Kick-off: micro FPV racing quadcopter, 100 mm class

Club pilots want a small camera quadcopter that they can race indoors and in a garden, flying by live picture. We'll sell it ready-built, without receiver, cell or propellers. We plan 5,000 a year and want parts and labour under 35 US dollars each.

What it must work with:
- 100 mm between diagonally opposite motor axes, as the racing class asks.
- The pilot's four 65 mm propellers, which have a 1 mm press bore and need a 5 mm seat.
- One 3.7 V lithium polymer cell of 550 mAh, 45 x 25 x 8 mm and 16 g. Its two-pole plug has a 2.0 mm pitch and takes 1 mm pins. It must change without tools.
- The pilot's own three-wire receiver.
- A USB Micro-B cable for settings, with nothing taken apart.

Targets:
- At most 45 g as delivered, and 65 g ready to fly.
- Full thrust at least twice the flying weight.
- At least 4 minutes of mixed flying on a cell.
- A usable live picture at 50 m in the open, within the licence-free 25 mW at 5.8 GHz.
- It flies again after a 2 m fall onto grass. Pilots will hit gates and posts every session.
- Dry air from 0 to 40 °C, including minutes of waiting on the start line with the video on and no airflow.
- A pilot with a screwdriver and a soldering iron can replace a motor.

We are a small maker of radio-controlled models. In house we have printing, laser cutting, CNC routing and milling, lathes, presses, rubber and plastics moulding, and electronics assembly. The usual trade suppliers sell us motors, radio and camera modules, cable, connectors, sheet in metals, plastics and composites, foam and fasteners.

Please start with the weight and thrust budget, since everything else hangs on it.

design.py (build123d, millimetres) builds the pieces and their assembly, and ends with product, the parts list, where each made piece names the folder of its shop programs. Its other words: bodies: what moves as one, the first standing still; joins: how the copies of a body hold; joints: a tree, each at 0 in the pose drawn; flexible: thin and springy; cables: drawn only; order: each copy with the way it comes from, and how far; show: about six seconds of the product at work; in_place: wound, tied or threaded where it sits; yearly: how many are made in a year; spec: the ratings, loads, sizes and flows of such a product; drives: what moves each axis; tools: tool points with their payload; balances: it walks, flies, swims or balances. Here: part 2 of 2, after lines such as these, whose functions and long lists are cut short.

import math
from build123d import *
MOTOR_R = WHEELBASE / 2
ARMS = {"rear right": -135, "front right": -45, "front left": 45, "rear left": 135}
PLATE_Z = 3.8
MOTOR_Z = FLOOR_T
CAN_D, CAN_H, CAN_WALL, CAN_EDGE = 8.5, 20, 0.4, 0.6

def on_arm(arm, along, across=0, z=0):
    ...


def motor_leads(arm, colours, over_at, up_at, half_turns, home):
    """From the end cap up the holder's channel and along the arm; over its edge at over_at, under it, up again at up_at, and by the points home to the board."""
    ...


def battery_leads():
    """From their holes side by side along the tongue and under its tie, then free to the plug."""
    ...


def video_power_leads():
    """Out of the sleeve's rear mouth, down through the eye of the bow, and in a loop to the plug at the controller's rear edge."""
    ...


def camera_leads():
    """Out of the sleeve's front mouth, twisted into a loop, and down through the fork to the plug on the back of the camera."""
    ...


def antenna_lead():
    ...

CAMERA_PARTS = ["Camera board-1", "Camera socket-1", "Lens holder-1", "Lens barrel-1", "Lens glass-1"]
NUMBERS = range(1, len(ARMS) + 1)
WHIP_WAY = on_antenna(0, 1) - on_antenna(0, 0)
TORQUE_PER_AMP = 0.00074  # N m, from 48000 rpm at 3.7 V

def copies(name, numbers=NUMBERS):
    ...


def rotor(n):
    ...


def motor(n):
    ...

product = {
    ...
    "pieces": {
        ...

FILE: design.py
        "Antenna binding": {"bought": "black adhesive-lined polyolefin heat-shrink tube 3 mm", "material": "LDPE", "finish": "black plastic", "grams": 0.03, "flexible": True},
        "Battery plug": {"bought": "two-pole battery plug, 2.0 mm pitch, solid 1 mm gilt pins, 9 A, 15 A in bursts", "material": "PA6", "finish": "white plastic", "grams": 0.3},
    },
    "bodies": {"frame": ["Bottom plate-1"], **{f"{arm} rotor": rotor(n) for n, arm in enumerate(ARMS, 1)}},
    "joins": [
        *[[holder, "Bottom plate-1", "snap"] for holder in copies("Motor holder")],
        *[[f"Motor can-{n}", f"Motor holder-{n}", "press"] for n in NUMBERS],
        ["Battery band-1", "Bottom plate-1", "tie"],  # its own tension keeps it in the seats behind the T-heads
        # The film and the cell's pads are self-adhesive on one face, the other foam on both
        *[[pad, "Bottom plate-1", "glue"] for pad in copies("Cell pad", (1, 2))],
        ["Insulator-1", "Bottom plate-1", "glue"], ["Controller pad-1", "Insulator-1", "glue"], ["Controller board-1", "Controller pad-1", "glue"],
        ["Transmitter pad-1", "Top plate-1", "glue"], ["Transmitter sleeve-1", "Transmitter pad-1", "glue"],
        ["Lens holder-1", "Bottom plate-1", "glue"],  # a drop takes up the play of the camera in its slots
        # Within the camera module; a drop locks the lens's thread at focus
        ["Lens holder-1", "Camera board-1", "glue"], ["Lens barrel-1", "Lens holder-1", "glue"], ["Lens glass-1", "Lens barrel-1", "glue"],
        ["Camera socket-1", "Camera board-1", "solder"],
        ["Video socket-1", "Controller board-1", "solder"], ["Video plug-1", "Video socket-1", "press"], ["Camera plug-1", "Camera socket-1", "press"],
        ["USB socket-1", "Controller board-1", "solder"], ["Receiver socket-1", "Controller board-1", "solder"], ["Radio module-1", "Transmitter board-1", "solder"], ["Antenna sleeve-1", "Antenna tip-1", "solder"],
        ["Cable tie-1", "Top plate-1", "tie"], ["Lead tie-1", "Bottom plate-1", "tie"],
        # These three tubes go on loose and are shrunk with hot air
        ["Transmitter sleeve-1", "Transmitter board-1", "clamp"], ["Antenna cover-1", "Antenna sleeve-1", "press"],
        ["Antenna binding-1", "Antenna whip-1", "press"], ["Antenna binding-1", "Cable tie-1", "press"],
    ],
    # The rear right and front left rotors turn clockwise from above, the other two anticlockwise
    "joints": [{"name": arm, "type": "hinge", "on": "frame", "moves": f"{arm} rotor", "at": list(on_arm(arm, MOTOR_R, z=MOTOR_Z + CAN_H).position),
                "axis": [0, 0, (-1) ** n]} for n, arm in enumerate(ARMS, 1)],
    # With the pilot's propellers, 2.1 A a motor at 3.7 V gives about 23000 rpm and 130 g of thrust in all, over twice the flying weight
    "drives": [{"joint": arm, "by": [f"Motor can-{n}", f"Motor shaft-{n}"], "rated": 2.5 * TORQUE_PER_AMP, "peak": 6 * TORQUE_PER_AMP, "speed": 48000 * 6, "brake": False}
               for n, arm in enumerate(ARMS, 1)],
    "tools": [{"on": "Bottom plate-1", "at": [0, 0, PLATE_Z], "payload_kg": 0.016}],  # the 550 mAh cell in its band
    "balances": True,
    # Cell rail: 3.7 V (4.2 full), 10 A, from the keyed battery plug by a 22 AWG pair and a 12 A fuse to the controller's inner planes.
    #   A hover takes 4 A. At full throttle the 0.09 ohm of cell, leads and switches leave the motors 3.3 V of a full cell, and they take 10 A.
    #   The plug bears 9 A, and 15 A in bursts; the motors start at idle duty, so their start currents stay under that too.
    #   Each motor takes up to 2.5 A (6 A for an instant at the start) by its twisted 28 AWG pair, which is soldered to lands on top of the controller,
    #   through a low-side MOSFET (5 A, 20 A pulsed) with a flyback diode. A divider lets the processor warn of a flat cell.
    #   A 10 milliohm resistor in each motor's return lets the processor cut off a blocked motor and hold long runs to 9 A at the plug.
    # 5 V rail: 0.5 A from the controller's step-up converter, to the USB bridge, the receiver socket and the video socket (1 A).
    #   The red and black pair takes it from the video plug to the transmitter, which passes it on by the three-wire harness and its plug to the camera;
    #   the yellow wire brings the video back, and the coaxial cable feeds the antenna.
    # 3.3 V rail: 0.3 A from the transmitter's own step-down converter on the 5 V rail, for the radio module and the channel processor.
    # USB: a TVS array right behind the socket clamps both data lines to ground ahead of the bridge
    # 3 V rail: 0.15 A from a regulator on the 5 V rail, for the processor and the gyroscope, both on the controller.
    # There are no brakes, encoders or stop button: pull-downs hold the MOSFETs off until the radio arms them, and pulling the plug cuts all.
    "cables": [
        *motor_leads("rear right", ("red", "blue"), 31, 26.5, 9, [(-17.2, -18.8, 1), (-18, -16, 0.9), (-17.8, -12.8, 1.2), (-16.8, -11, 3.3), (-14.6, -9.3, 4.6), (-12, -8.1, 4.5)]),
        *motor_leads("front right", ("white", "black"), 29, 22, 8, [(10.3, -16.4, 1), (9.7, -14, 1.4), (9.9, -11.6, 3.2), (10.3, -9.6, 4.5)]),
        *motor_leads("front left", ("red", "blue"), 30, 22, 8, [(10.3, 16.4, 1), (9.7, 14, 1.4), (9.9, 11.6, 3.2), (10.3, 9.6, 4.5)]),
        *motor_leads("rear left", ("white", "black"), 35.5, 22, 8, [(-10.3, 16.4, 1), (-9.4, 14, 1.4), (-8.6, 12, 3.2), (-8.4, 10.2, 4.6)]),
        *battery_leads(), *video_power_leads(), *camera_leads(), antenna_lead(),
    ],
    "order": [
        {"put": ["Bottom plate-1"]},
        {"put": copies("Motor holder"), "from": [0, 0, 1], "travel": 10},
        {"put": copies("Standoff"), "from": [0, 0, 1], "travel": 10},
        {"put": copies("Screw"), "from": [0, 0, -1], "travel": 10},
        {"put": copies("Cell pad", (1, 2)), "from": [0, 0, -1], "travel": 10},
        {"put": ["Battery band-1"], "in_place": "wound"},  # stretched from one tab to the other
        *[{"put": motor(n), "from": [0, 0, 1], "travel": 12} for n in NUMBERS],
        {"put": ["Insulator-1"], "from": [0, 0, 1], "travel": 20},
        {"put": ["Controller pad-1"], "from": [0, 0, 1], "travel": 20},
        # The battery lead is soldered in on the bench and its ends are clipped to 0.5 mm
        {"group": "controller", "steps": [{"put": ["Controller board-1"]}, {"put": ["USB socket-1", "Video socket-1", "Receiver socket-1"], "from": [0, 0, 1], "travel": 10}]},
        {"put": ["@controller"], "from": [0, 0, 1], "travel": 20},
        {"put": ["Battery plug-1"], "from": [-1, 0, 0], "travel": 10},  # it comes with the controller, on its lead
        {"put": ["Lead tie-1"], "in_place": "tied"},
        # The motor leads are now soldered to their lands, from above, with the stack still open.
        # The antenna is finished on its loose cable, and the binding slid on unshrunk, before that cable is soldered to anything
        {"group": "antenna", "steps": [{"put": ["Antenna whip-1", "Antenna tip-1"]}, {"put": ["Antenna sleeve-1"], "from": list(WHIP_WAY), "travel": 30},
                                       {"put": ["Antenna binding-1"], "from": list(-WHIP_WAY), "travel": 20}]},
        # The antenna's cable and the two plugged leads are soldered on before the sleeve is shrunk
        {"group": "transmitter", "steps": [{"put": ["Transmitter board-1"]}, {"put": ["Radio module-1"], "from": [0, 0, -1], "travel": 10},
                                           {"put": ["Transmitter sleeve-1"], "in_place": "threaded"}]},
        {"group": "camera", "steps": [{"put": CAMERA_PARTS}, {"put": ["Camera plug-1"], "from": [0, 0, 1], "travel": 4}]},
        # All the video gear is fitted to the top plate on the bench; one plug joins it to the rest
        {"group": "deck", "steps": [
            {"put": ["Top plate-1"]},
            {"put": ["Transmitter pad-1"], "from": [0, 0, 1], "travel": 10},
            {"put": ["@transmitter", "@antenna"], "from": [0, 0, 1], "travel": 15},  # the video plug is dropped through the bow's eye first
            {"put": ["Cable tie-1"], "in_place": "tied"},  # its tail is fed up into the loose binding
            {"put": ["Antenna cover-1"], "in_place": "threaded"},  # cover and binding are shrunk together
            {"put": ["@camera"], "from": [0, 0, -1], "travel": 3}]},  # its harness enters the fork from the open front
        {"put": ["@deck"], "from": [0, 0, 1], "travel": 15},
        {"put": copies("Screw", range(5, 9)), "from": [0, 0, 1], "travel": 10},
        {"put": ["Video plug-1"], "from": [-1, 0, 0], "travel": 4},
    ],
    "show": [
        *[{"move": {arm: 450}, "seconds": 0.5} for arm in ARMS],
        {"move": {arm: 2600 for arm in ARMS}, "seconds": 2, "steady": True},
        {"move": {arm: 5500 if n % 2 else 4300 for n, arm in enumerate(ARMS, 1)}, "seconds": 2, "steady": True},
    ],
    # The mass is an estimate, without cell, propellers and receiver; with them it flies at about 57 g
    "spec": {"grams": 38, "volts": 3.7, "size": [None, 85, None]},
}
